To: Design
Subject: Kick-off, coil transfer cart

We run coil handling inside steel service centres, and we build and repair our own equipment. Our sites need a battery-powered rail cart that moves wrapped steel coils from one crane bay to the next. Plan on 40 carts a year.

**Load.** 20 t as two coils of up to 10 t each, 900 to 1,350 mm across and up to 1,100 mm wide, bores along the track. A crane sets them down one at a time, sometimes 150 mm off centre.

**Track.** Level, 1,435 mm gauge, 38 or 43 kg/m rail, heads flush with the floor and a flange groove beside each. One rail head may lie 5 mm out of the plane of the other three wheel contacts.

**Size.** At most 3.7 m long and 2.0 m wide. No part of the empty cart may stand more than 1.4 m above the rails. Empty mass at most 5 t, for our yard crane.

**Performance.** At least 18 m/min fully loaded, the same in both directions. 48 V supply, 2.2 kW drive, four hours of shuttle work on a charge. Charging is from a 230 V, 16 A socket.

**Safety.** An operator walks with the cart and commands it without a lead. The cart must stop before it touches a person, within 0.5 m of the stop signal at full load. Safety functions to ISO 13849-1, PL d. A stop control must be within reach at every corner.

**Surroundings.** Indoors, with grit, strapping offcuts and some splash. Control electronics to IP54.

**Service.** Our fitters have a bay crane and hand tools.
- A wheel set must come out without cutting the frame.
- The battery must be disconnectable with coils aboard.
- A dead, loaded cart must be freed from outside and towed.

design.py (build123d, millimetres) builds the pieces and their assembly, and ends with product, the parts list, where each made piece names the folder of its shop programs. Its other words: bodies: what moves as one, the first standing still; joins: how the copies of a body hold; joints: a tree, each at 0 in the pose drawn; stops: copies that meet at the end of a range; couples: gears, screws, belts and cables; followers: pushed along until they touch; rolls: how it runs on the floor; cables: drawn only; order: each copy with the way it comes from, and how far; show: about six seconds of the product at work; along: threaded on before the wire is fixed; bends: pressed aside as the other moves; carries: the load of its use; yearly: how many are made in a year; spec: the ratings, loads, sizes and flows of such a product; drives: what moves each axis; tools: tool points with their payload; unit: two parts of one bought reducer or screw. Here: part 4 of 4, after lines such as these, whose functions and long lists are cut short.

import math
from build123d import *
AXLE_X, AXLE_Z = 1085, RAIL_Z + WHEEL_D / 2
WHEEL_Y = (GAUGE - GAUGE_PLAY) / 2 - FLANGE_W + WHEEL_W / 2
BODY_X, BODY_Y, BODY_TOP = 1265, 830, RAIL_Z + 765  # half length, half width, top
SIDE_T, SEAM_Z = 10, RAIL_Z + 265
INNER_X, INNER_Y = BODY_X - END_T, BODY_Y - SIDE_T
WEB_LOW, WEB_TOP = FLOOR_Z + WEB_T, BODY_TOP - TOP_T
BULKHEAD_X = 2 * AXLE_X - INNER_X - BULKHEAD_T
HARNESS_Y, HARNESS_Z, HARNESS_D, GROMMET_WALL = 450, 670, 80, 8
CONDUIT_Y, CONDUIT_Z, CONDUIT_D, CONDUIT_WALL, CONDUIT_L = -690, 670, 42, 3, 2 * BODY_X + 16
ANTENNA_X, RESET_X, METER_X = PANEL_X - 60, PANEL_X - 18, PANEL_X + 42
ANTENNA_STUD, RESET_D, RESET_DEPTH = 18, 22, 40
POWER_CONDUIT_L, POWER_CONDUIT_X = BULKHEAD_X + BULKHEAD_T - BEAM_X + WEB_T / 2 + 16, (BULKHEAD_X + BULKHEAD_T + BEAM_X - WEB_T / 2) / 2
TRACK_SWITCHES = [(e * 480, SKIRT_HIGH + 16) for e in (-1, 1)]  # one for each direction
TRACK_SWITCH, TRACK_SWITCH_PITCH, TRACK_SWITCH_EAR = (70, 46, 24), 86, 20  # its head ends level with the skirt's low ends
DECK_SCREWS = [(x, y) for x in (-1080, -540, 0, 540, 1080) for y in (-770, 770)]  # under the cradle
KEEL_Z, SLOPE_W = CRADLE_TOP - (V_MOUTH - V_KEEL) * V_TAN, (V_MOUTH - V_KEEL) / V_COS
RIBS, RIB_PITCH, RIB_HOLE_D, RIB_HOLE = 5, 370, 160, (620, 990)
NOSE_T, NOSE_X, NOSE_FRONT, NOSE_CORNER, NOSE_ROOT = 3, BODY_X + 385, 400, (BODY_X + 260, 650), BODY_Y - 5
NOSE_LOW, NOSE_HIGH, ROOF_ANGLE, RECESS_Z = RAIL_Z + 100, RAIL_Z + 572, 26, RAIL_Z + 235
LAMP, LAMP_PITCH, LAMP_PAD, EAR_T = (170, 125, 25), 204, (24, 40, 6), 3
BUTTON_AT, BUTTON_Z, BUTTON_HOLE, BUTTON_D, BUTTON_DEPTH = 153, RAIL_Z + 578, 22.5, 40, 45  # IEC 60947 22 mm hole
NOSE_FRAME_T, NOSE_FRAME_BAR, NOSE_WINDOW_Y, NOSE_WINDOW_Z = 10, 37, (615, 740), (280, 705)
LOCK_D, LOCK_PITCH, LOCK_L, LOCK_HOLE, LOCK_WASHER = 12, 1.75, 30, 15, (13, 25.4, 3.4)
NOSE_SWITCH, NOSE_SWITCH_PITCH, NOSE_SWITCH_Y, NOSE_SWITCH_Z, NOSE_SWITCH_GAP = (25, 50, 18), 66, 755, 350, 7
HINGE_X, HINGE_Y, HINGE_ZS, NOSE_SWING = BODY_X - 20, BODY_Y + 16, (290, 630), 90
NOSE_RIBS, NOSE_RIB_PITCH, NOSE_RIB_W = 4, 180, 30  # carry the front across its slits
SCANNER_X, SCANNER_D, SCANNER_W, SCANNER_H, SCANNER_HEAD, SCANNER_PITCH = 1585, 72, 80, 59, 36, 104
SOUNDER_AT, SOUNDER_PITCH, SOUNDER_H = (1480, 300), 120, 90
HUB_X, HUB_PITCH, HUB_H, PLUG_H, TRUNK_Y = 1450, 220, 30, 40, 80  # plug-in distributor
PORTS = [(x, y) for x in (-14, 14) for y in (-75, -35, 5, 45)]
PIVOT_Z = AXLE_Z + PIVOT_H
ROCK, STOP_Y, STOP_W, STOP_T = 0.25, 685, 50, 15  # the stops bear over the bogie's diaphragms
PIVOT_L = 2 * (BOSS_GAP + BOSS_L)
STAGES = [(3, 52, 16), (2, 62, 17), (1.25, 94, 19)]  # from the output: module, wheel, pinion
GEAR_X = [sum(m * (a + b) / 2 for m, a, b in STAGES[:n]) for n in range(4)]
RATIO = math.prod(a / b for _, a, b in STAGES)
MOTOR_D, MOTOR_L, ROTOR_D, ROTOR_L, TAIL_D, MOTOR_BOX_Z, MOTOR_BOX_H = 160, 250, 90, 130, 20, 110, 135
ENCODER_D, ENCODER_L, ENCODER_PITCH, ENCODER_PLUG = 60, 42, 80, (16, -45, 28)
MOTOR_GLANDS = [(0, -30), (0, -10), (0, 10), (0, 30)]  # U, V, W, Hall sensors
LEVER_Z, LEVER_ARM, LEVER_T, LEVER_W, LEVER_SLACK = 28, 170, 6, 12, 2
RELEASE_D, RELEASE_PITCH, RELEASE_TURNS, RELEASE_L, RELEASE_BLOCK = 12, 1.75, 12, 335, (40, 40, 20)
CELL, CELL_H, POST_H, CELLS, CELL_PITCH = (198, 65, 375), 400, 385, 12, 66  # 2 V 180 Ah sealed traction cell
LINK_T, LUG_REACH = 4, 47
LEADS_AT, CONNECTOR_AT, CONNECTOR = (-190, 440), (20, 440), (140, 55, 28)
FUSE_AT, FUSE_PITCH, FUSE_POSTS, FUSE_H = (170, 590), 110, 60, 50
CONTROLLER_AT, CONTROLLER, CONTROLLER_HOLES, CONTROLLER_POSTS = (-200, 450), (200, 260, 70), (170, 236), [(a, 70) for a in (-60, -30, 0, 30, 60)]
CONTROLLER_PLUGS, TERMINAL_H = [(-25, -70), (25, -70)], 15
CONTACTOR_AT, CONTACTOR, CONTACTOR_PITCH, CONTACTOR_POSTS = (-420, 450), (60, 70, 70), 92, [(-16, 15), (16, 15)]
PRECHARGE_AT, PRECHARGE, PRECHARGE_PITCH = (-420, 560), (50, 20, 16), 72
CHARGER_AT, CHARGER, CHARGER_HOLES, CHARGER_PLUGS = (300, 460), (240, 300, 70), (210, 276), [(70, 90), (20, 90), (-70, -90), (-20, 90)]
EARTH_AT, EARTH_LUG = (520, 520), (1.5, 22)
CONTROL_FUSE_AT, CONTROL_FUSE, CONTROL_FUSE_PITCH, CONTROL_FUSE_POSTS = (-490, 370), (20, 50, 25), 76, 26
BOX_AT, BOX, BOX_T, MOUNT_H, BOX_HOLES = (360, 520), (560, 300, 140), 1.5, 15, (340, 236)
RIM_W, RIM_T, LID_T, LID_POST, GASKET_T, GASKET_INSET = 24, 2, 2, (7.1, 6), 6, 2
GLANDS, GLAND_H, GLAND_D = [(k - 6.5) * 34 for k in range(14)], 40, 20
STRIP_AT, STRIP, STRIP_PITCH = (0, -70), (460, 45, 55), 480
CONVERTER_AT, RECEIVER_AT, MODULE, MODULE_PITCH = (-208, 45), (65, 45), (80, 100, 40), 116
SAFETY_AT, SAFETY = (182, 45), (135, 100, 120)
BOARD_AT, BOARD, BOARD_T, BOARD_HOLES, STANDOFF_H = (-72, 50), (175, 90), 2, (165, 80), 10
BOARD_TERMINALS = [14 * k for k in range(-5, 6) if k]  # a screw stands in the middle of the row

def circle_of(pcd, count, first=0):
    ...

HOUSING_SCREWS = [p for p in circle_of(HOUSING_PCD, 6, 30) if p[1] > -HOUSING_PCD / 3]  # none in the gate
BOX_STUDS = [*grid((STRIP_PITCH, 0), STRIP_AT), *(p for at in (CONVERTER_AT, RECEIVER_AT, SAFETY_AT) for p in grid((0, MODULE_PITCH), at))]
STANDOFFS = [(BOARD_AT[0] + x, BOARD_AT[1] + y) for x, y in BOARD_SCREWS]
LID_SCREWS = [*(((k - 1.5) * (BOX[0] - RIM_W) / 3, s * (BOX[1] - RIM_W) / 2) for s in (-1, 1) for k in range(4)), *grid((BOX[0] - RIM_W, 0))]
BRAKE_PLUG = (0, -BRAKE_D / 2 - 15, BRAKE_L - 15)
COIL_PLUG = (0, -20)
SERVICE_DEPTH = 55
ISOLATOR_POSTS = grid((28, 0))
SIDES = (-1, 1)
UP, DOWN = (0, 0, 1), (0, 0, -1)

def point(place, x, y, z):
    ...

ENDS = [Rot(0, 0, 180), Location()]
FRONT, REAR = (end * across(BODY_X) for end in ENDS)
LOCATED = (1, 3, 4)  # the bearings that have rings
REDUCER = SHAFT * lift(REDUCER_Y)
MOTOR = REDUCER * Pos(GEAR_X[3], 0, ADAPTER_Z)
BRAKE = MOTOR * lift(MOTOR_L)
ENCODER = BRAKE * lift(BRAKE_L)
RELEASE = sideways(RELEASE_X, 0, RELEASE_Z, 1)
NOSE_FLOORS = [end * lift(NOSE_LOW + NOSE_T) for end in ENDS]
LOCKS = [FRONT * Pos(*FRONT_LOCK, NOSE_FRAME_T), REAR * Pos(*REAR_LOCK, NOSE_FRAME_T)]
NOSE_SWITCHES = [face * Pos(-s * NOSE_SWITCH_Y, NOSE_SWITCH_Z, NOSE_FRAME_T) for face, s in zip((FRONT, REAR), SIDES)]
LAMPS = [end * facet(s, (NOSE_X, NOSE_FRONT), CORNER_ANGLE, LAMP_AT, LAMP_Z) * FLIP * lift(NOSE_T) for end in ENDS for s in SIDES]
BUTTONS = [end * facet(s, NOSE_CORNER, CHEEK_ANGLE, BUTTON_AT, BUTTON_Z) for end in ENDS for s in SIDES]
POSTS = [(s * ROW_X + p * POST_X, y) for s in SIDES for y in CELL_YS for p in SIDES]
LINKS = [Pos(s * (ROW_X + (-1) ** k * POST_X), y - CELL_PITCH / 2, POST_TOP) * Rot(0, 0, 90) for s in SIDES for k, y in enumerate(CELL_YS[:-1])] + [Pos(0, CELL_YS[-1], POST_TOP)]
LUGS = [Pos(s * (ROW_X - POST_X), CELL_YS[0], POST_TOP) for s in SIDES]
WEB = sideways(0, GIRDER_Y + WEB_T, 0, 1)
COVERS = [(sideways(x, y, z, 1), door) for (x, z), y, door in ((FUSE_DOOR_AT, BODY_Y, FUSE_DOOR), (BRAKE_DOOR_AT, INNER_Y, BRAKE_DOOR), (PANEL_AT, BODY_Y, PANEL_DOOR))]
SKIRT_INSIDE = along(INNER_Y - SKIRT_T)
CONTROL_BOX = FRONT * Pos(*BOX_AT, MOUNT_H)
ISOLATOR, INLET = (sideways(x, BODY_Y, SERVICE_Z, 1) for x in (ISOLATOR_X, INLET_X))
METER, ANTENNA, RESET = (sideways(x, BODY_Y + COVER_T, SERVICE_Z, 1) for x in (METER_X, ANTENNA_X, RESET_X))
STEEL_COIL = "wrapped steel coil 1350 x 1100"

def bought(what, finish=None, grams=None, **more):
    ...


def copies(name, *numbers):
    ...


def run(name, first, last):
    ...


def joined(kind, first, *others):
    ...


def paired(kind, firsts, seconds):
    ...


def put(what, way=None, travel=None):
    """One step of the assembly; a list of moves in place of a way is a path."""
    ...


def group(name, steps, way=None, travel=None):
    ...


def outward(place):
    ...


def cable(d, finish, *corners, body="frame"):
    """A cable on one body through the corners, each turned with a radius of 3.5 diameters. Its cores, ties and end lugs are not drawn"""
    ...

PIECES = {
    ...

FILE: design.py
    "Coil straps": bought(STEEL_COIL, "black paint", material="steel", prop=True),
}

SIDE_PLATES, END_PLATES = ["Side plate-1", "Service side plate-1"], ["Front plate-1", "Rear plate-1"]
WEBS, SKIRTS, NOSES = ["Girder web-1", "Service web-1"], ["Skirt-1", "Service skirt-1"], ["front nose", "rear nose"]
AXLES = copies("Drive axle", 1, 2) + copies("Idle axle", 1, 2)
CAPS = run("Bearing cap", 1, 4) + copies("Through cap", 1, 2) + copies("Bearing cap", 5, 6)


def turning_with(w):
    """What turns with wheel w."""
    return [f"Wheel-{w}", AXLES[w - 1], f"Wheel key-{w}", f"Wheel spacer-{w}", *copies("Bearing inner ring", w, w + 4), *copies("Bearing nut", w, w + 4)]


def share(name, count, k):
    """The copies that belong to the k-th of several like groups."""
    return run(name, count * (k - 1) + 1, count * k)


def housing_screws(h):
    return share("Housing screw", len(HOUSING_SCREWS), h)


def locating_rings(h):
    return share("Locating ring", 2, LOCATED.index(h) + 1) if h in LOCATED else []


IN_A_NOSE = {"Nose wall": 1, "Nose roof": 1, "Nose floor": 1, "Nose frame": 1, "Nose rib": NOSE_RIBS, "Recess wall": 2, "Recess roof": 2, "Bumper": 1, "Bumper plate": 1, "Hinge arm": 2,
             "Lamp": 2, "Lamp pad": 4, "Lamp screw": 4, "Stop button": 2, "Contact block": 2, "Laser scanner": 1, "Sounder": 1, "Distributor": 1, "Floor stud": 6, "Floor nut": 6,
             "Nose switch": 1, "Interlock screw": 2}


BODIES = {
    "frame": [],
    "rocker": ["Bogie sole-2", "Bogie top-2", "Pivot sleeve-2", "Rocker pad-1", "Rocker pad-2", *share("Hanger tie", 4, 2),
               *(c for name in ("Bogie web", "Bogie diaphragm", "Outer hanger", "Inner hanger", "Pivot bush", "Bogie shim pack") for c in copies(name, 3, 4)),
               *(c for h in (3, 4, 7, 8) for c in (f"Bearing housing-{h}", f"Axle seal-{h}", f"Bearing outer ring-{h}", CAPS[h - 1], *housing_screws(h), *locating_rings(h)))],
    "driven wheelset": [*turning_with(1), *turning_with(2), "Cross shaft-1", "Reducer key-1", "Reducer output-1", *run("Coupling half", 1, 4), *run("Coupling key", 1, 4),
                        *run("Coupling bolt", 1, 12), *run("Coupling nut", 1, 12), *run("Set collar", 1, 2), *run("Set screw", 1, 2)],
    "near idle wheel": turning_with(3),
    "far idle wheel": turning_with(4),
    "slow shaft": ["Reducer slow shaft-1"],
    "fast shaft": ["Reducer fast shaft-1"],
    "rotor": ["Motor rotor-1", "Reducer input-1", "Brake disc-1", "Encoder hub-1"],
    "brake lever": ["Brake lever-1"],
    "release screw": ["Release rod-1", "Release knob-1", *run("Release nut", 1, 3)],
    **{nose: [c for name, count in IN_A_NOSE.items() for c in share(name, count, e)] for e, nose in enumerate(NOSES, 1)},
    **{f"{nose} screw": [f"Nose screw-{e}", f"Nose washer-{e}"] for e, nose in enumerate(NOSES, 1)},
}

# Welds are MAG fillets and corner seams; the nose's, and those under the deck, are ground flush. The control box's seams are TIG, unbroken. The liners are cold-bonded.
# The hinges are welded on with their pins in line and the nose clamped in its place; the pins are greased.
# The bearing caps, and screws without a lock nut, are set with medium thread lock; those of covers and lid are not, and the noses' have wedge-locking washers.
# Seals, the torque bush and the conduit bushes are oversize as sold, and drawn as pressed in
# Each wheel is pressed onto its axle on the bench, with some 340 kN. The coupling halves are shrunk on at 180 C, so no force goes through the bearings.
JOINS = [
    *joined("weld", "Battery shelf-1", run("Girder flange", 1, 2), run("Cross beam", 1, 2)),
    *joined("weld", "Top plate-1", SIDE_PLATES, END_PLATES, run("Bulkhead", 1, 2), WEBS, run("Cross beam", 1, 2)),
    *(j for s in (1, 2) for j in [
        *joined("weld", WEBS[s - 1], f"Girder flange-{s}", run("Cross beam", 1, 2), run("Bulkhead", 1, 2), run("Girder diaphragm", 2 * s - 1, 2 * s)),
        *joined("weld", SIDE_PLATES[s - 1], f"Girder flange-{s}", SKIRTS[s - 1], END_PLATES, run("Bulkhead", 1, 2), share("Girder diaphragm", 2, s), copies("Rocker seat", s, s + 2), copies("Hoist block", s, s + 2)),
        *joined("weld", f"Girder flange-{s}", run("Bulkhead", 1, 2), share("Girder diaphragm", 2, s), share("Jack post", 2, s)),
        *joined("weld", SKIRTS[s - 1], END_PLATES, copies("Visor", s, s + 2), share("Jack post", 2, s), copies("Gate lug", s, s + 2)),
        *joined("weld", END_PLATES[s - 1], share("Gate catch", 2, s))]),
    *paired("weld", run("Skirt gate", 1, 4), run("Gate bar", 1, 4)),
    *(j for w in range(1, 5) for plate in (f"Outer hanger-{w}", f"Inner hanger-{w}", f"Bogie sole-{(w + 1) // 2}") for j in joined("weld", plate, share("Hanger tie", 2, w))),
    *joined("weld", "Service side plate-1", run("Hinge lug", 1, 4)),
    ["Service skirt-1", "Release block-1", "weld"],
    *(j for e in (1, 2) for j in [
        *joined("weld", END_PLATES[e - 1], f"Pivot boss-{2 * e - 1}", "Conduit-1", share("Rocker seat", 2, e), share("Hoist block", 2, e)),
        *joined("weld", f"Bulkhead-{e}", f"Pivot boss-{2 * e}", f"Power conduit-{e}", share("Rocker seat", 2, e)),
        *(k for pair in [lambda name: run(name, 2 * e - 1, 2 * e)] for k in [
            *joined("weld", f"Bogie sole-{e}", pair("Bogie web"), pair("Bogie diaphragm"), pair("Outer hanger"), pair("Inner hanger")),
            *joined("weld", f"Bogie top-{e}", pair("Bogie web"), pair("Outer hanger")),
            *(k for web in pair("Bogie web") for k in joined("weld", web, f"Pivot sleeve-{e}", pair("Bogie diaphragm"), pair("Outer hanger"))),
            *joined("press", f"Pivot sleeve-{e}", pair("Pivot bush")),
            *joined("weld", f"Nose wall-{e}", f"Nose roof-{e}", f"Nose floor-{e}", f"Nose frame-{e}", pair("Recess wall"), pair("Recess roof"), pair("Hinge arm"), share("Lamp pad", 4, e)),
            *joined("weld", f"Nose frame-{e}", f"Nose roof-{e}", f"Nose floor-{e}", pair("Recess wall"), pair("Recess roof")),
            *(k for plate in ("wall", "floor") for k in joined("weld", f"Nose {plate}-{e}", run("Nose rib", NOSE_RIBS * (e - 1) + 1, NOSE_RIBS * e))),
            *joined("press", f"Nose floor-{e}", run("Floor stud", 6 * e - 5, 6 * e)),
            *joined("weld", f"Nose floor-{e}", pair("Recess wall")),
            *paired("weld", pair("Recess wall"), pair("Recess roof"))]),
        *joined("weld", f"Bumper plate-{e}", f"Bumper-{e}", f"Nose frame-{e}"),
        *joined("weld", f"Bumper-{e}", f"Nose frame-{e}", share("Recess wall", 2, e)),
        *joined("weld", f"Tray end-{e}", share("Tray ear", 2, e)),
        *joined("press", f"Power conduit-{e}", share("Conduit bush", 2, e + 1)),
        *joined("weld", f"Cradle slope-{e}", "Cradle keel-1", f"Cradle land-{e}", run("Cradle rib", 1, RIBS), run("Cradle end", 1, 2)),
        *joined("weld", f"Cradle land-{e}", f"Cradle side-{e}", run("Cradle rib", 1, RIBS), run("Cradle end", 1, 2), copies("Eye block", e, e + 2)),
        *joined("weld", f"Cradle side-{e}", run("Cradle end", 1, 2)),
        *joined("glue", f"Cradle slope-{e}", run("Cradle liner", 2 * e - 1, 2 * e))]),
    *joined("weld", "Bogie sole-1", run("Torque clevis", 1, 2)),
    *joined("weld", "Cradle base-1", run("Cradle rib", 1, RIBS), run("Cradle end", 1, 2), run("Cradle side", 1, 2)),
    *joined("weld", "Cradle keel-1", run("Cradle rib", 1, RIBS), run("Cradle end", 1, 2)),
    *joined("weld", "Battery tray-1", run("Tray end", 1, 2)),
    *paired("press", run("Wheel", 1, 4), AXLES),
    *paired("press", run("Bearing inner ring", 1, 8), AXLES * 2),
    *paired("press", run("Axle seal", 1, 8), run("Bearing housing", 1, 8)),
    *paired("press", run("Stub seal", 1, 2), run("Through cap", 1, 2)),
    *paired("press", run("Coupling half", 1, 4), AXLES[:2] + ["Cross shaft-1"] * 2),
    ["Torque bush-1", "Reducer case-1", "press"],
    *joined("weld", "Control box-1", run("Control box end", 1, 2)),
    *joined("weld", "Control box rim-1", "Control box-1", run("Control box end", 1, 2)),
    *joined("press", "Control box-1", run("Clinch stud", 1, len(BOX_STUDS)), run("Standoff", 1, len(STANDOFFS))),
    *joined("press", "Control box rim-1", run("Lid post", 1, len(LID_SCREWS))),
    ["Lid gasket-1", "Control box rim-1", "glue"],
    *joined("press", "Conduit-1", run("Conduit bush", 1, 2)),
    *([cell_copy, "Battery tray-1", "rests"] for cell_copy in run("Cell", 1, 2 * CELLS)),
    ["Cradle base-1", "Deck-1", "rests"],
    *([f"Coil-{c}", liner_copy, "rests"] for c, liners in ((1, (2, 3)), (2, (1, 4))) for liner_copy in copies("Cradle liner", *liners)),
]

X, Y = [(s, 0, 0) for s in SIDES], [(0, s, 0) for s in SIDES]


def from_both(name, ways, travel, first=1):
    return [put(f"{name}-{first + k}", way, travel) for k, way in enumerate(ways)]


def frame_steps():
    return [
        put("Battery shelf-1"), put(run("Girder flange", 1, 2), UP, 50), put(WEBS, UP, 500), put(run("Cross beam", 1, 2), UP, 500),
        put(run("Girder diaphragm", 1, 4), UP, 500), *from_both("Bulkhead", X, 100),
        *(put(plate, way, 100) for plate, way in zip(SIDE_PLATES, Y)), put(run("Rocker seat", 1, 4), UP, 250), put("Conduit-1", X[0], CONDUIT_L), *from_both("Power conduit", X, POWER_CONDUIT_L),
        *(put(plate, way, 100) for plate, way in zip(END_PLATES, X)),
        put(SKIRTS, DOWN, 300), put([*run("Jack post", 1, 4), *run("Gate lug", 1, 4), *run("Gate catch", 1, 4), "Release block-1"], DOWN, 300), put(copies("Visor", 1, 3), Y[0], 50), put(copies("Visor", 2, 4) + run("Hinge lug", 1, 4), Y[1], 50),
        *(put(copies("Pivot boss", *pair), [[80 * way[0], 0, 0], [0, 0, 420]]) for pair, way in zip(((2, 3), (1, 4)), X)), put(run("Hoist block", 1, 4), UP, 50), put("Top plate-1", UP, 100)]


def bearing_steps(h, way, clear):
    """Housing h with its seal, screws, bearing, rings, nut and cap, from the side of way."""
    off = [[clear * v for v in way], [0, 0, -250]]
    rings = [put(ring_copy, off) for ring_copy in locating_rings(h)]
    cap = group(f"sealed cap {h}", [put(CAPS[h - 1]), put(f"Stub seal-{h - 4}", way, 20)], off) if h in (5, 6) else [put(CAPS[h - 1], off)]
    return [*group(f"housing {h}", [put(f"Bearing housing-{h}"), put(f"Axle seal-{h}", [-v for v in way], 20)], off), put(housing_screws(h), way, 80), *rings[:1],
            put([f"Bearing inner ring-{h}", f"Bearing outer ring-{h}"], off), put(f"Bearing nut-{h}", off), *rings[1:], *cap]


def drive_steps():
    reducer = [f"Reducer {part}-1" for part in ("case", "output", "slow shaft", "fast shaft", "input")]
    line = [put("Cross shaft-1"), put("Reducer key-1", X[1], 30), put(reducer, Y[1], 400), put("Torque bush-1", Y[0], 80),
            *from_both("Set collar", Y, 450), put(run("Set screw", 1, 2), DOWN, 30), put(copies("Coupling key", 3, 4), X[1], 30), *from_both("Coupling half", Y, 100, 3)]
    return [put(copies("Coupling key", 1, 2), X[1], 30), *(put(f"Coupling half-{s}", [[0, -100 * way[1], 0], [0, 0, -250]]) for s, way in zip((1, 2), Y)),
            *group("cross shaft", line, DOWN, 300),
            *(put(copies(name, *(6 * s + n for n in three)), [[0, out * SIDES[s], 0], [70 * aside, 0, 0], [0, 0, -250]])
              for s in (0, 1) for name, out in (("Coupling bolt", 70), ("Coupling nut", -30)) for three, aside in (((1, 2, 6), 1), ((3, 4, 5), -1))),
            put("Torque bolt-1", Y[1], 120), put("Torque nut-1", Y[0], 50),
            put(["Motor stator-1", "Motor rotor-1"], Y[1], 100), put(run("Motor screw", 1, 4), Y[1], 60), put(["Brake magnet-1", "Brake disc-1", "Brake lever-1"], Y[1], 60), put(run("Brake screw", 1, 3), Y[1], 90),
            put(["Encoder body-1", "Encoder hub-1"], Y[1], 40), put(run("Encoder screw", 1, 2), Y[1], 60)]


def bogie_steps(e):
    a = 2 * e - 1
    beam = [put(f"Bogie sole-{e}"), put(run("Bogie diaphragm", a, a + 1), UP, 50), *from_both("Bogie web", X, 50, a), put(f"Pivot sleeve-{e}", X[0], 250), put(f"Bogie top-{e}", UP, 50),
            put(run("Inner hanger", a, a + 1), DOWN, 50), *from_both("Outer hanger", Y, 50, a), put(share("Hanger tie", 4, e), DOWN, 280), *([put(run("Torque clevis", 1, 2), DOWN, 50)] if e == 1 else [])]
    steps = [*group(f"bogie beam {e}", beam), *from_both("Pivot bush", [X[e - 1], X[2 - e]], 80, a)]
    for w, way, back in zip((a, a + 1), Y, Y[::-1]):
        on_the_bench = [put(AXLES[w - 1]), put(f"Wheel key-{w}", X[1], 30), put(f"Wheel-{w}", way, 180), put(f"Wheel spacer-{w}", way, 100)]
        steps += [*group(f"wheel on axle {w}", on_the_bench, DOWN, 300), *bearing_steps(w + 4, back, 395 if e == 1 else 120), *bearing_steps(w, way, 120)]
    return steps + (drive_steps() if e == 1 else [put(run("Bogie shim pack", 3, 4), UP, 30), put(run("Rocker pad", 1, 2), UP, 30)])


def control_box_steps():
    out = X[0]
    shell = [put("Control box-1"), put(run("Clinch stud", 1, len(BOX_STUDS)) + run("Standoff", 1, len(STANDOFFS)), X[1], 30), *from_both("Control box end", Y[::-1], 30),
             *group("box rim", [put("Control box rim-1"), put(run("Lid post", 1, len(LID_SCREWS)), X[1], 30)], out, 30)]
    return [*group("box shell", shell), put("Lid gasket-1", out, 30),
            put(run("Cable gland", 1, len(GLANDS)), DOWN, 30), put(run("Gland nut", 1, len(GLANDS)), [[0, 0, RIM_W + 6], [-150, 0, 0]]),
            put(["Terminal strip-1", "Converter-1", "Radio receiver-1", "Safety controller-1", "Relay board-1"], out, 160), put(run("Module nut", 1, len(BOX_STUDS)), out, 160), put(run("Board screw", 1, len(STANDOFFS)), out, 160)]


def service_panel_steps():
    return [put("Service panel-1"), put(["Charge meter-1", "Antenna-1", "Reset button-1"], Y[1], 70), put(["Meter nut-1", "Antenna nut-1", "Reset nut-1"], Y[0], 70)]


def battery_steps():
    tray = [put("Battery tray-1"), *from_both("Tray end", Y, 50), *(put(share("Tray ear", 2, k), way, 50) for k, way in enumerate(Y, 1))]
    return [*group("battery tray", tray), put(run("Cell", 1, 2 * CELLS), UP, 480), put(run("Cell link", 1, len(LINKS)) + run("Cable lug", 1, 2), UP, 80), put(run("Post screw", 1, len(POSTS)), UP, 80)]


def nose_steps(e):
    a, back = 2 * e - 1, X[2 - e]
    shell = [put(f"Nose wall-{e}"), *group(f"studded floor {e}", [put(f"Nose floor-{e}"), put(run("Floor stud", 6 * e - 5, 6 * e), DOWN, 30)], DOWN, 50),
             put(run("Nose rib", NOSE_RIBS * (e - 1) + 1, NOSE_RIBS * e), UP, 500), put(run("Recess wall", a, a + 1), DOWN, 150), put(run("Recess roof", a, a + 1), back, 280),
             *(put(run("Lamp pad", 2 * k - 1, 2 * k), outward(LAMPS[k - 1]), 30) for k in (a, a + 1)), put(f"Nose frame-{e}", back, 50), put(f"Nose roof-{e}", UP, 250),
             *group(f"bumper {e}", [put(f"Bumper-{e}"), put(f"Bumper plate-{e}", UP, 60)], DOWN, 100), put(share("Hinge arm", 2, e), Y[1], 60)]
    steps = group(f"nose shell {e}", shell)
    for k in (a, a + 1):
        inward, out = outward(LAMPS[k - 1]), outward(BUTTONS[k - 1])
        steps += [put(f"Lamp-{k}", inward, 40), put(run("Lamp screw", 2 * k - 1, 2 * k), inward, 30), put(f"Stop button-{k}", out, 40), put(f"Contact block-{k}", [-v for v in out], 30)]
    over_sill = [[0, 0, 100], [400 * v for v in back]]
    return steps + [put([f"Laser scanner-{e}", f"Sounder-{e}", f"Distributor-{e}"], over_sill), put(run("Floor nut", 6 * e - 5, 6 * e), over_sill),
                    *(put(what, [[-30 * v for v in back], [0, 80, 0], [100 * v for v in back]]) for what in (f"Nose switch-{e}", share("Interlock screw", 2, e)))]


def cradle_steps():
    weldment = [put("Cradle base-1"), put(run("Cradle rib", 1, RIBS), UP, 50), put("Cradle keel-1", UP, 350), put(run("Cradle slope", 1, 2), UP, 350), put(run("Cradle land", 1, 2), UP, 50),
                put(copies("Eye block", 1, 3), Y[0], 80), put(copies("Eye block", 2, 4), Y[1], 80), *from_both("Cradle end", X, 50), *from_both("Cradle side", Y, 50)]
    return [*group("cradle weldment", weldment), put(run("Cradle liner", 1, 4), UP, 350), put(run("Lifting eye", 1, 4), UP, 50)]


ORDER = [
    *group("frame", frame_steps()),
    *group("release rod", [put("Release rod-1"), put("Release nut-1", Y[0], 30), put("Release nut-2", Y[1], 120)], [[0, -80, 0], [0, 0, -250]]), put("Release nut-3", Y[1], 50), put("Release knob-1", Y[1], 50),
    put(run("Track switch", 1, 2), DOWN, 100), put(run("Switch screw", 1, 4), Y[0], 30),
    put(run("Stop shim pack", 1, 2), DOWN, 600), put(run("Rocker stop", 1, 2), DOWN, 600), put(run("Stop screw", 1, 2), DOWN, 600),
    *(step for e, way in zip((1, 2), X) for step in [
        *group(f"bogie {e}", bogie_steps(e), DOWN, 650), put(f"Pivot pin-{e}", way, PIVOT_L + 20), put(f"Pin keeper-{e}", way, 30), put([*run("Keeper screw", 6 * e - 5, 6 * e), f"Grease nipple-{e}"], way, 40)]),
    *(put(f"{name}-{s}", [[0, -140 * way[1], 0], [0, 0, 250]]) for name in ("Bogie shim pack", "Bogie packer") for s, way in zip((1, 2), Y)), put(run("Packer screw", 1, 2), UP, 200),
    *(step for g in range(1, 5) for step in group(f"gate {g}", [put(f"Skirt gate-{g}"), put(f"Gate bar-{g}", DOWN, 30)], DOWN, 80)), put(run("Gate screw", 1, 8), DOWN, 30),
    put(["Plate grommet-1", "Conduit bush-1"], X[0], 40), put(["Plate grommet-2", "Plate grommet-3", "Conduit bush-2"], X[1], 40), put("Web grommet-1", Y[1], 250),
    *(put(f"Conduit bush-{n}", [[80 * way, 0, 0], *out]) for n, way, out in ((3, -1, [[0, -60, 0], [0, 0, 200]]), (4, 1, [[0, 0, -30], [0, 250, 0]]), (5, -1, [[0, 0, -30], [0, 250, 0]]), (6, 1, [[0, -60, 0], [0, 0, 200]]))),
    put(["Isolator-1", "Charging inlet-1"], Y[1], 90), put(run("Service screw", 1, 8), Y[1], 30), *group("service panel", service_panel_steps(), Y[1], 90),
    put(["Motor controller-1", "Contactor-1", "Precharge resistor-1", "Control fuse-1", *run("Rubber mount", 1, 4)], X[0], 50), put(run("Unit screw", 1, 10), X[0], 100),
    put(["Charger-1", "Earth lug-1"], X[1], 50), put([*run("Unit screw", 11, 14), "Earth screw-1"], X[1], 100),
    *group("control box", control_box_steps(), X[0], 50), put(run("Mount screw", 1, 4), X[0], 160), put("Control lid-1", X[0], 30), put(run("Lid screw", 1, len(LID_SCREWS)), X[0], 30),
    put(["Battery connector-1", "Main fuse-1"], Y[1], 250), put(run("Connector screw", 1, 2) + run("Unit screw", 15, 16), Y[1], 250),
    *group("battery", battery_steps(), UP, 500), put(run("Tray screw", 1, 4), UP, 500),
    put(["Fuse cover-1", "Brake cover-1"], Y[1], 80), put(run("Cover screw", 1, 4 * len(COVERS)), Y[1], 80),
    *(step for e, way in zip((1, 2), X) for step in [
        put([*share("Buffer", 2, e), f"Nose tag-{e}"], way, 100), put(share("Interlock screw", 2, e + 2), way, 50),
        *group(f"nose {e}", nose_steps(e), way, 400), put(share("Hinge pin", 2, e), UP, 50), put(f"Nose washer-{e}", way, 300), put(f"Nose screw-{e}", way, 300)]),
    put(["Deck-1", "Battery hatch-1"], UP, 50), put(run("Deck screw", 1, len(DECK_SCREWS)) + run("Hatch screw", 1, 4), UP, 50), put(run("Cradle pin", 1, 4), UP, 30), put(run("Pin screw", 1, 4), UP, 100),
    *group("cradle", cradle_steps(), UP, 100),
    *(put([f"Coil-{c}", f"Coil straps-{c}", *run("Coil rim guard", 2 * c - 1, 2 * c), *run("Coil bore guard", 2 * c - 1, 2 * c)], UP, 400) for c in (1, 2)),
]

# Supply rails
#   48 V, 55 A rated, 150 A peak: 24 cells > battery connector > 160 A fuse > isolator > contactor > controller, and back to the connector; 25 mm2 cores, d 10.
#     Connector and fuse lie behind the fuse cover; the connector parts the battery from all else, the charger too.
#   Precharge, 0.5 A at most: the 100 ohm resistor across the contactor keeps the controller's capacitors charged while the isolator is on; d 4.
#   48 V, 10 A: contactor's live side > control fuse > terminal strip > converter and the controller's logic, and back to the controller's minus post.
#   24 V, 10 A: converter > terminal strip > relay board, safety controller, radio receiver and both distributors.
#   SAFE, 24 V 1.8 A: board J2 > two of the safety controller's force-guided contacts in series > board J10. Contactor coil and brake have no other feed,
#     nor have the motor controller's two outputs that call for them: a trip drops K1 and K2 too, though the capacitors stay charged.
#   230 V, 16 A: inlet > charger, and an earth core of its own to a bare spot on the rear plate.
#   Charging, 30 A: charger > the main fuse's load side and the connector's minus.
# Loads and inputs
#   Motor: controller U, V, W, three 25 mm2 cores. Hall sensors, for commutation only: controller's plug, d 6.
#   Safety encoder: a screened cable of its own, d 6, to the safety controller's motion monitor, which takes speed, direction and standstill from it.
#   Contactor coil, 24 V 0.5 A: SAFE > force-guided relay K1, which the motor controller closes once its capacitors are at 90%; d 6, with the mirror contact's pair.
#   Brake, 24 V 1.25 A: SAFE > force-guided relay K2, which the motor controller closes once the motor has torque, and opens at standstill or on any fault; d 6, with the lift monitor's pair.
#   Lamps and sounders, 24 V 1.4 A: relay K3, closed by the radio's run contact; by the trunks (19 cores, d 11) and the distributors.
#   Commands: antenna on the service panel, coax d 6 > receiver > terminal strip > controller's signal plug, d 8; the two directions pass through the safety controller. Charge meter: terminal strip, d 6.
# Stopping: the safety controller, category 3, PL d
#   Inputs, 34 of 40. On two channels (20): stop buttons, scanner and nose switch of each nose, by its trunk; radio stop; charger's interlock, d 6; stop contacts of each track switch, d 6.
#     On one (14): two warning fields; two slow contacts; the radio's two directions and its run contact; reset, d 6; the motor controller's calls for contactor and brake; back contacts of K1 and K2; mirror contact; lift monitor.
#   Outputs: 2 of 4 contacts for SAFE, and 9 of 12 solid-state: safe torque off (2), field choice of the front scanner (2) and of the rear one (2), forward, backward and creep to the motor controller.
#     SAFE or safe torque off alone takes the torque away.
#   Feedback, compared at all times: K2's back contact and the lift monitor with the call for the brake; K1's back contact and the mirror contact with the call for the contactor.
#     A difference that lasts 0.3 s trips, and so does a lifted brake or 5 mm of travel once the cart has halted with no direction called. SAFE opens, so the brake falls though K2 be welded.
#     All four must be at rest before a reset is taken: a welded relay or contactor, or a brake released by hand, bars the start.
#   Every trip latches, until the reset button (taken as it is let go) and then a new run command. An open nose is a trip. Lamps and sounders run 3 s before the drive is freed.
#   A scanner's warning field, or a slow magnet, ramps the cart down to 0.05 m/s; a ramp or speed that the encoder finds too high, or travel against the direction called, trips.
#   Track ends: the slow magnet (north up) lies 500 mm before a stop strip (south up) that reaches to the buffers. The switches are 960 mm apart, so only the leading one meets either.
#     Both are of hard ferrite, 25 wide and 10 deep, and lie 2 mm below the floor, under the switches' heads.
#     Its stop contacts halt the cart and bar that direction alone; they neither latch nor bar a reset, and the cart drives off the other way. Contacts that disagree trip.
#   No scanner is bridged: the one that leads, by the direction called, has its long field before the brake lifts; the trailing one, and both at 0.05 m/s, have the short field.
RED, DARK, ORANGE, GREY, EARTH = "red rubber", "black rubber", "orange rubber", "grey rubber", "green rubber"
LANES = [(HARNESS_Y + y, HARNESS_Z + z) for y, z in [*circle_of(46, 10), *circle_of(14, 3)]]  # side by side through the grommets
LOOP_OUT, RUN_OUT = 135, MOUNT_H + GLAND_H  # how far the power cores and the control cables stand off the end plate
RUN_Z, RUN_PITCH, RUN_STAGGER, RISE_Y = 295, 10, 7, 520  # the control cables run under the control box one below the other, and rise inside the nose frame's window
HINGE_LOOP = [(35, 690, 685), (25, 700, 305)]  # off the end plate, y, z: a trunk hangs free from the first point, on the cart, to the second, on the nose


def lane(k, *xs):
    return [(x, *LANES[k]) for x in xs]


def terminal(face, unit_at, post, height, out=LOOP_OUT):
    """The last two corners of a cable that ends on a unit's post."""
    return [point(face, unit_at[0] + post[0], unit_at[1] + post[1], h) for h in (out, height + TERMINAL_H)]


def controller(k, out=LOOP_OUT):
    return terminal(FRONT, CONTROLLER_AT, (CONTROLLER_POSTS + CONTROLLER_PLUGS)[k], CONTROLLER[2], out)


def contactor(post, out=LOOP_OUT):
    return terminal(FRONT, CONTACTOR_AT, post, CONTACTOR[2], out)


def run_z(k):
    return RUN_Z - RUN_PITCH * k


def from_box(k, z=None):
    """From the terminal strip down through gland k."""
    return [point(CONTROL_BOX, GLANDS[k], STRIP_AT[1] - STRIP[1] / 2, GLAND_H), point(FRONT, BOX_AT[0] + GLANDS[k], z or run_z(k), RUN_OUT)]


def pole(side, k, reach=0, out=CONNECTOR[2] / 2, z=None):
    """At the connector's plus (0) or minus (1), on the battery's side (-1) or the cart's (1)."""
    return point(WEB, CONNECTOR_AT[0] + side * (CONNECTOR[0] / 2 + reach), z or CONNECTOR_AT[1] + (13, -13)[k], out)


def fuse_post(k, out=FUSE_H, aside=0):
    return point(WEB, FUSE_AT[0] + aside, FUSE_AT[1] + (-FUSE_POSTS / 2, FUSE_POSTS / 2)[k], out)


def in_conduit(e, k, inner=50, outer=50):
    """Core k through a power conduit, from the fuse's cell outward."""
    return [(SIDES[e] * (POWER_CONDUIT_X + reach), -CONDUIT_Y + (6, -6)[k], CONDUIT_Z) for reach in (-POWER_CONDUIT_L / 2 - inner, POWER_CONDUIT_L / 2 + outer)]


def port(e, k, z):
    """Plug k of a distributor, and the corner above it."""
    x, y = [*PORTS, (0, TRUNK_Y)][k]
    return [point(ENDS[e], HUB_X + x, y, h) for h in (NOSE_LOW + NOSE_T + HUB_H + PLUG_H, z)]


def with_z(p, z):
    return (p[0], p[1], z)


def off_end(e, out, y, z):
    return (SIDES[e] * (BODY_X + out), y, z)


def trunk(e, *corners):
    """Along the end plate to the hinges, down beside them in a loop that twists as the nose swings, and on to the distributor."""
    (top_out, y, top_z), (low_out, _, low_z) = HINGE_LOOP
    rise = RISE_Y + 7 * RUN_PITCH + 5
    fixed = cable(11, DARK, *corners, off_end(e, RUN_OUT, rise, corners[-1][2]), off_end(e, top_out, rise, top_z), off_end(e, top_out, y, top_z))
    swung = cable(11, DARK, off_end(e, low_out, y, low_z), off_end(e, low_out, y - 40, low_z), off_end(e, HUB_X - BODY_X, RISE_Y, low_z), *port(e, 8, low_z)[::-1], body=NOSES[e])
    return {**fixed, "through": fixed["through"] + swung["through"]}


def power_cables():
    panel, cables = -BODY_X - LOOP_OUT, []
    for k, lug in enumerate(LUGS[::-1]):
        start, lead = point(lug, 0, LUG_REACH, 7), lambda out, on_by=0: point(WEB, LEADS_AT[0] + on_by, CONNECTOR_AT[1] + (13, -13)[k], out)
        drop = lead(-90)
        cables.append(cable(10, (RED, DARK)[k], start, (start[0], drop[1], start[2]), (start[0], drop[1], drop[2]), drop, lead(50), lead(50, 60), pole(-1, k, 35), pole(-1, k)))
    studs = [[point(ISOLATOR, x, y, -SERVICE_DEPTH - TERMINAL_H - reach) for reach in (0, out)] for (x, y), out in zip(ISOLATOR_POSTS, (64, 140))]
    to_fuse, minus = FUSE_AT[0] - CONNECTOR_AT[0] - CONNECTOR[0] / 2, in_conduit(0, 1, 60)
    cables += [
        cable(10, RED, pole(1, 0), pole(1, 0, to_fuse), pole(1, 0, to_fuse, 100), fuse_post(0, 100), fuse_post(0)),
        cable(10, RED, fuse_post(1), fuse_post(1, 140), *in_conduit(0, 0, 40), *studs[0][::-1]),
        cable(10, RED, *studs[1], *lane(0, -INNER_X + 60, panel), *contactor(CONTACTOR_POSTS[0])),
        cable(10, RED, *contactor(CONTACTOR_POSTS[1], LOOP_OUT - 10)[::-1], *controller(0, LOOP_OUT - 10)),
        cable(10, DARK, pole(1, 1), (minus[0][0], *pole(1, 1)[1:]), *minus, *lane(1, -INNER_X + 40, panel - 12), *controller(1, LOOP_OUT + 12))]
    for post in CONTACTOR_POSTS:
        on_plate = lambda z, out: point(FRONT, CONTACTOR_AT[0] + post[0], z, out)
        cables.append(cable(4, RED, on_plate(PRECHARGE_AT[1], PRECHARGE[2] + TERMINAL_H), on_plate(PRECHARGE_AT[1], CONTACTOR[2] + 7), on_plate(CONTACTOR_AT[1] + post[1] + 7, CONTACTOR[2] + 7)))
    for k, (x, z) in enumerate(MOTOR_GLANDS):
        end = [point(MOTOR, x, -MOTOR_BOX_H - h, MOTOR_BOX_Z + z) for h in (130, 0)]
        cables.append(cable(*((10, ORANGE) if k < 3 else (6, GREY)), *controller(k + 2)[::-1], *lane(k + 2, panel, -BODY_X, -BULKHEAD_X, end[0][0] + 30 * (k - 1)), *end))
    return cables


def charger_plug(k):
    return terminal(REAR, CHARGER_AT, CHARGER_PLUGS[k], CHARGER[2])


def charger_cables():
    panel = BODY_X + LOOP_OUT
    inlet = [point(INLET, 0, 0, -SERVICE_DEPTH - reach) for reach in (0, 150)]
    earth_pin = [point(INLET, 0, -14, -SERVICE_DEPTH - reach) for reach in (0, 150)]
    earth = [point(REAR, EARTH_AT[0], EARTH_AT[1] + EARTH_LUG[1] + up, out) for up, out in ((50, 50), (50, 3.2), (0, 3.2))]
    minus, low = in_conduit(1, 1, 45), WEB_LOW + 35
    return [cable(9, DARK, *inlet, *lane(1, INNER_X - 60, panel), *charger_plug(0)),
            cable(4, EARTH, *earth_pin, *lane(0, INNER_X - 80, BODY_X + 50), *earth),
            cable(10, RED, *charger_plug(1)[::-1], *lane(3, panel, INNER_X - 60), *in_conduit(1, 0)[::-1], fuse_post(1, FUSE_H - 7, -60), fuse_post(1, FUSE_H - 7, -7)),
            cable(10, DARK, *charger_plug(3)[::-1], *lane(4, panel, INNER_X - 60), *minus[::-1], with_z(minus[0], low), pole(1, 1, 40, 24, low), pole(1, 1, 40, 24), pole(1, 1, 0, 24))]


def nose_cables(e):
    routes = []
    for s, (lamp_port, button_port) in enumerate(((4, 0), (7, 2))):
        lamp_back = [point(LAMPS[2 * e + s], 0, 0, LAMP[2] + reach) for reach in (35, 0)]
        button_back = [point(BUTTONS[2 * e + s], 0, 0, -BUTTON_DEPTH - reach) for reach in (25, 0)]
        beside_box = point(ENDS[e], HUB_X - 14, SIDES[s] * (NOSE_CORNER[1] - 40), 290)
        routes += [[*port(e, lamp_port, 260), with_z(lamp_back[0], 300), *lamp_back], [*port(e, button_port, 275), beside_box, with_z(button_back[0], 380), *button_back]]
    scanner_top, horn = point(NOSE_FLOORS[e], SCANNER_X, 0, SCANNER_H), [point(NOSE_FLOORS[e], SOUNDER_AT[0] + 20 + reach, SOUNDER_AT[1], 15) for reach in (55, 0)]
    routes += [[*port(e, 5, 240), with_z(scanner_top, 240), scanner_top], [*port(e, 6, 230), with_z(horn[0], 230), *horn]]
    switch = [point(NOSE_SWITCHES[e], 0, 0, NOSE_SWITCH[2] + reach) for reach in (40, 0)]
    routes.append([*port(e, (3, 1)[e], 250), off_end(e, LOOP_OUT, -RISE_Y, RUN_Z), *switch])
    return [cable(5, GREY, *route, body=NOSES[e]) for route in routes]


def control_cables():
    under = lambda a, z, out: point(FRONT, a, z, out)
    inside = lambda x, y, z: point(CONTROL_BOX, x, y, z)
    strip_top = STRIP_AT[1] + STRIP[1] / 2

    def to_grommet(k, through):
        a, out = -RISE_Y - RUN_PITCH * (k - 4), RUN_OUT + RUN_STAGGER * (k - 4)
        return [under(a, run_z(k), out), under(a, HARNESS_Z - 80 + RUN_PITCH * (k - 4), out), *lane(through, -BODY_X - out)]

    def to_rear(k, z, aside):
        """Up beside the control box, through the signal conduit, and down the rear plate."""
        y = CONDUIT_Y + aside
        return [*from_box(k, z), off_end(0, RUN_OUT, y, z), *(off_end(e, RUN_OUT, y, CONDUIT_Z) for e in (0, 1)), off_end(1, RUN_OUT, y, RUN_Z + 80), off_end(1, RUN_OUT, y + 160, RUN_Z + 15 + aside)]

    def to_switch(k, through, x, end):
        """Down the motor's bay at x, under the far girder, and along the skirt."""
        low = [(x, y, SEAM_Z - 20) for y in (LANES[through][0], end[1])] + [with_z(end, SEAM_Z - 20)] * (x != end[0])
        return [*from_box(k), *to_grommet(k, through), *lane(through, -BULKHEAD_X, x), *low, end]

    brake = [point(BRAKE, BRAKE_PLUG[0], BRAKE_PLUG[1] - h, BRAKE_PLUG[2]) for h in (150, 0)]
    meter, antenna, reset = ([point(at, 0, 0, -depth - reach) for reach in (out, 0)] for at, depth, out in ((METER, SERVICE_DEPTH, 160), (ANTENNA, ANTENNA_STUD, 110), (RESET, RESET_DEPTH, 110)))
    switches = [point(SKIRT_INSIDE, x, z + TRACK_SWITCH_EAR / 2, TRACK_SWITCH[2] / 2) for x, z in TRACK_SWITCHES]
    encoder = [point(ENCODER, ENCODER_PLUG[0], ENCODER_PLUG[1] - h, ENCODER_PLUG[2] - back) for h, back in ((200, 40), (100, 40), (60, 0), (0, 0))]
    fuse = lambda way, out: terminal(FRONT, CONTROL_FUSE_AT, (0, way * CONTROL_FUSE_POSTS / 2), CONTROL_FUSE[2], out)
    live, minus = ([a + b for a, b in zip(at, post)] for at, post in ((CONTACTOR_AT, CONTACTOR_POSTS[0]), (CONTROLLER_AT, CONTROLLER_POSTS[1])))
    beside, post_side = CONTROLLER_AT[0] - CONTROLLER[0] / 2 - 20, CONTACTOR[2] + 7
    interlock, rear_trunk = to_rear(12, RUN_Z - 2, -7), to_rear(13, RUN_Z + 10, 5)
    return [
        cable(8, GREY, *from_box(0), under(CONTROLLER_AT[0] + 25, run_z(0), LOOP_OUT), *controller(6)),
        cable(6, GREY, *from_box(1), under(CONTACTOR_AT[0], run_z(1), LOOP_OUT - 15), *contactor(COIL_PLUG, LOOP_OUT - 15)),
        cable(7, RED, under(live[0] - 7, live[1], post_side), under(CONTROL_FUSE_AT[0], live[1], post_side), *fuse(1, post_side)),
        cable(7, RED, *from_box(2), under(CONTROL_FUSE_AT[0], run_z(2), LOOP_OUT), *fuse(-1, LOOP_OUT)),
        cable(7, DARK, *from_box(3), under(beside, run_z(3), post_side), under(beside, minus[1] + 55, post_side), under(minus[0], minus[1] + 55, post_side), under(minus[0], minus[1] + 7, post_side)),
        cable(6, GREY, *from_box(4), *to_grommet(4, 6), *lane(6, -BULKHEAD_X, brake[0][0]), *brake),
        cable(6, GREY, *to_switch(5, 9, switches[0][0], switches[0])),
        cable(6, GREY, *to_switch(10, 7, switches[0][0] + 20, switches[1])),
        cable(6, GREY, *from_box(9), *to_grommet(9, 8), *lane(8, -BULKHEAD_X, encoder[0][0]), *encoder),
        cable(6, GREY, *from_box(6), *to_grommet(6, 10), *lane(10, METER_X), *meter),
        cable(6, GREY, *from_box(7), *to_grommet(7, 11), *lane(11, RESET_X), *reset),
        cable(6, DARK, *(inside(x, y, z) for x, y, z in ((GLANDS[8], 20, BOX_T + MODULE[2]), (GLANDS[8], 20, 85), (GLANDS[8], -118, 85), (GLANDS[8], -118, GLAND_H))), from_box(8)[1], *to_grommet(8, 12), *lane(12, ANTENNA_X), *antenna),
        trunk(0, *from_box(11)),
        cable(6, GREY, *interlock, point(REAR, CHARGER_AT[0] + CHARGER_PLUGS[2][0], interlock[-1][2], LOOP_OUT), *charger_plug(2)),
        trunk(1, *rear_trunk[:-1], with_z(rear_trunk[-1], run_z(4))),
        *(cable(5, GREY, inside(x, strip_top, 22), inside(x, CONVERTER_AT[1] - MODULE[1] / 2, 22)) for x in (at[0] + aside for at in (CONVERTER_AT, RECEIVER_AT, SAFETY_AT) for aside in (-15, 15))),
        *(cable(4, GREY, *(inside(BOARD_AT[0] + x, y, STANDOFF_H + BOARD_T + 2) for y in (strip_top, BOARD_AT[1] - BOARD[1] / 2 + 3))) for x in BOARD_TERMINALS)]


hinge = lambda name, on_body, moves, at, axis=(0, 1, 0), **more: {"name": name, "type": "hinge", "on": on_body, "moves": moves, "at": list(at), "axis": list(axis), **more}
screw_joint = lambda name, moves, place, pitch, turns, **more: {"name": name, "type": "screw", "on": "frame", "moves": moves, "at": list(point(place, 0, 0, 0)), "axis": outward(place), "pitch": pitch, "range": [0, 360 * turns], **more}
LOCK_TURNS, LEVER_SWING = math.ceil((LOCK_L - NOSE_FRAME_T - LOCK_WASHER[2]) / LOCK_PITCH), 7
GEAR_TRAIN = [("travel", "Reducer output-1"), ("slow shaft", "Reducer slow shaft-1"), ("fast shaft", "Reducer fast shaft-1"), ("motor", "Reducer input-1")]
MOTOR_RPM, MOTOR_NM, EFFICIENCY, PAYLOAD_KG = 1500, 14, 0.94, 20000

product = {
    "name": "Battery rail transfer cart for steel coils, 20 t",
    "yearly": 40,
    "pieces": PIECES,
    "bodies": BODIES,
    "joins": JOINS,
    "joints": [
        hinge("travel", "frame", "driven wheelset", (-AXLE_X, 0, AXLE_Z)),
        hinge("equaliser", "frame", "rocker", (AXLE_X, 0, PIVOT_Z), (1, 0, 0), range=[-ROCK, ROCK], holds_by="load"),
        hinge("near idler", "rocker", "near idle wheel", (AXLE_X, -WHEEL_Y, AXLE_Z)),
        hinge("far idler", "rocker", "far idle wheel", (AXLE_X, WHEEL_Y, AXLE_Z)),
        *(hinge(name, "frame", body, point(REDUCER, x, 0, 0)) for name, body, x in zip(("slow shaft", "fast shaft", "motor"), ("slow shaft", "fast shaft", "rotor"), GEAR_X[1:])),
        screw_joint("brake release", "release screw", RELEASE, RELEASE_PITCH, RELEASE_TURNS),
        hinge("brake lever", "frame", "brake lever", point(BRAKE, 0, 0, LEVER_Z), UP, range=[0, LEVER_SWING]),
        *(screw_joint(f"{nose} lock", f"{nose} screw", lock, LOCK_PITCH, LOCK_TURNS, comes_out=True) for nose, lock in zip(NOSES, LOCKS)),
        *(hinge(nose, "frame", nose, (e * HINGE_X, HINGE_Y, HINGE_ZS[0]), (0, 0, e), range=[0, NOSE_SWING], after={f"{nose} lock": 360 * LOCK_TURNS}) for nose, e in zip(NOSES, SIDES))],
    "stops": [
        *({"joint": "equaliser", "at": s * ROCK, "between": ["Bogie top-2", f"Rocker stop-{n}"]} for s, n in zip(SIDES, (1, 2))),
        {"joint": "brake release", "at": 0, "between": ["Release nut-3", "Service skirt-1"]},
        {"joint": "brake release", "at": 360 * RELEASE_TURNS, "between": ["Release nut-2", "Release block-1"]},
        *({"joint": nose, "at": 0, "between": [f"Nose frame-{e}", END_PLATES[e - 1]]} for e, nose in enumerate(NOSES, 1)),
        *({"joint": nose, "at": NOSE_SWING, "between": [f"Hinge arm-{2 * e}", "Service side plate-1"]} for e, nose in enumerate(NOSES, 1))],
    "followers": [{"joint": "brake lever", "between": ["Brake lever-1", "Release nut-1"], "toward": -1}],
    "bends": [["Rocker pad-1", "Rocker seat-3"], ["Rocker pad-2", "Rocker seat-4"]],
    "couples": [{"follows": fast[0], "drive": slow[0], "ratio": -teeth / pinion, "between": [fast[1], slow[1]], "unit": True} for slow, fast, (_, teeth, pinion) in zip(GEAR_TRAIN, GEAR_TRAIN[1:], STAGES)],
    "rolls": {"along": [1, 0, 0], "wheels": [["travel", "Wheel-1", "Wheel-2"], ["near idler", "Wheel-3"], ["far idler", "Wheel-4"]], "driven_by": "travel"},
    # 6.2 kN at the rims against 2.5 kN of rolling resistance at full load. The brake gives 9.4 kN, or what the driven wheels grip (3.4 kN empty).
    # The controller limits the peak, and its ramps of 0.2 m/s2 stay within that grip.
    "drives": [{"joint": "travel", "by": ["Motor stator-1", "Motor rotor-1"], "rated": round(MOTOR_NM * RATIO * EFFICIENCY, -1), "peak": 1500, "speed": round(6 * MOTOR_RPM / RATIO), "brake": True}],
    "tools": [{"on": "Cradle keel-1", "at": [0, 0, KEEL_Z], "payload_kg": PAYLOAD_KG}],
    "carries": [{"on": run("Cradle liner", 1, 4), "newtons": round(9.81 * PAYLOAD_KG)}],
    "cables": [*power_cables(), *charger_cables(), *nose_cables(0), *nose_cables(1), *control_cables()],
    "order": ORDER,
    "show": [{"light": True, "seconds": 0.6}, {"move": {"travel": -285}, "seconds": 2.8}, {"move": {"travel": 0}, "seconds": 2.8}],
    "spec": {"grams": 4.5e6, "volts": 48, "watts": 2200, "run_hours": 4},
}
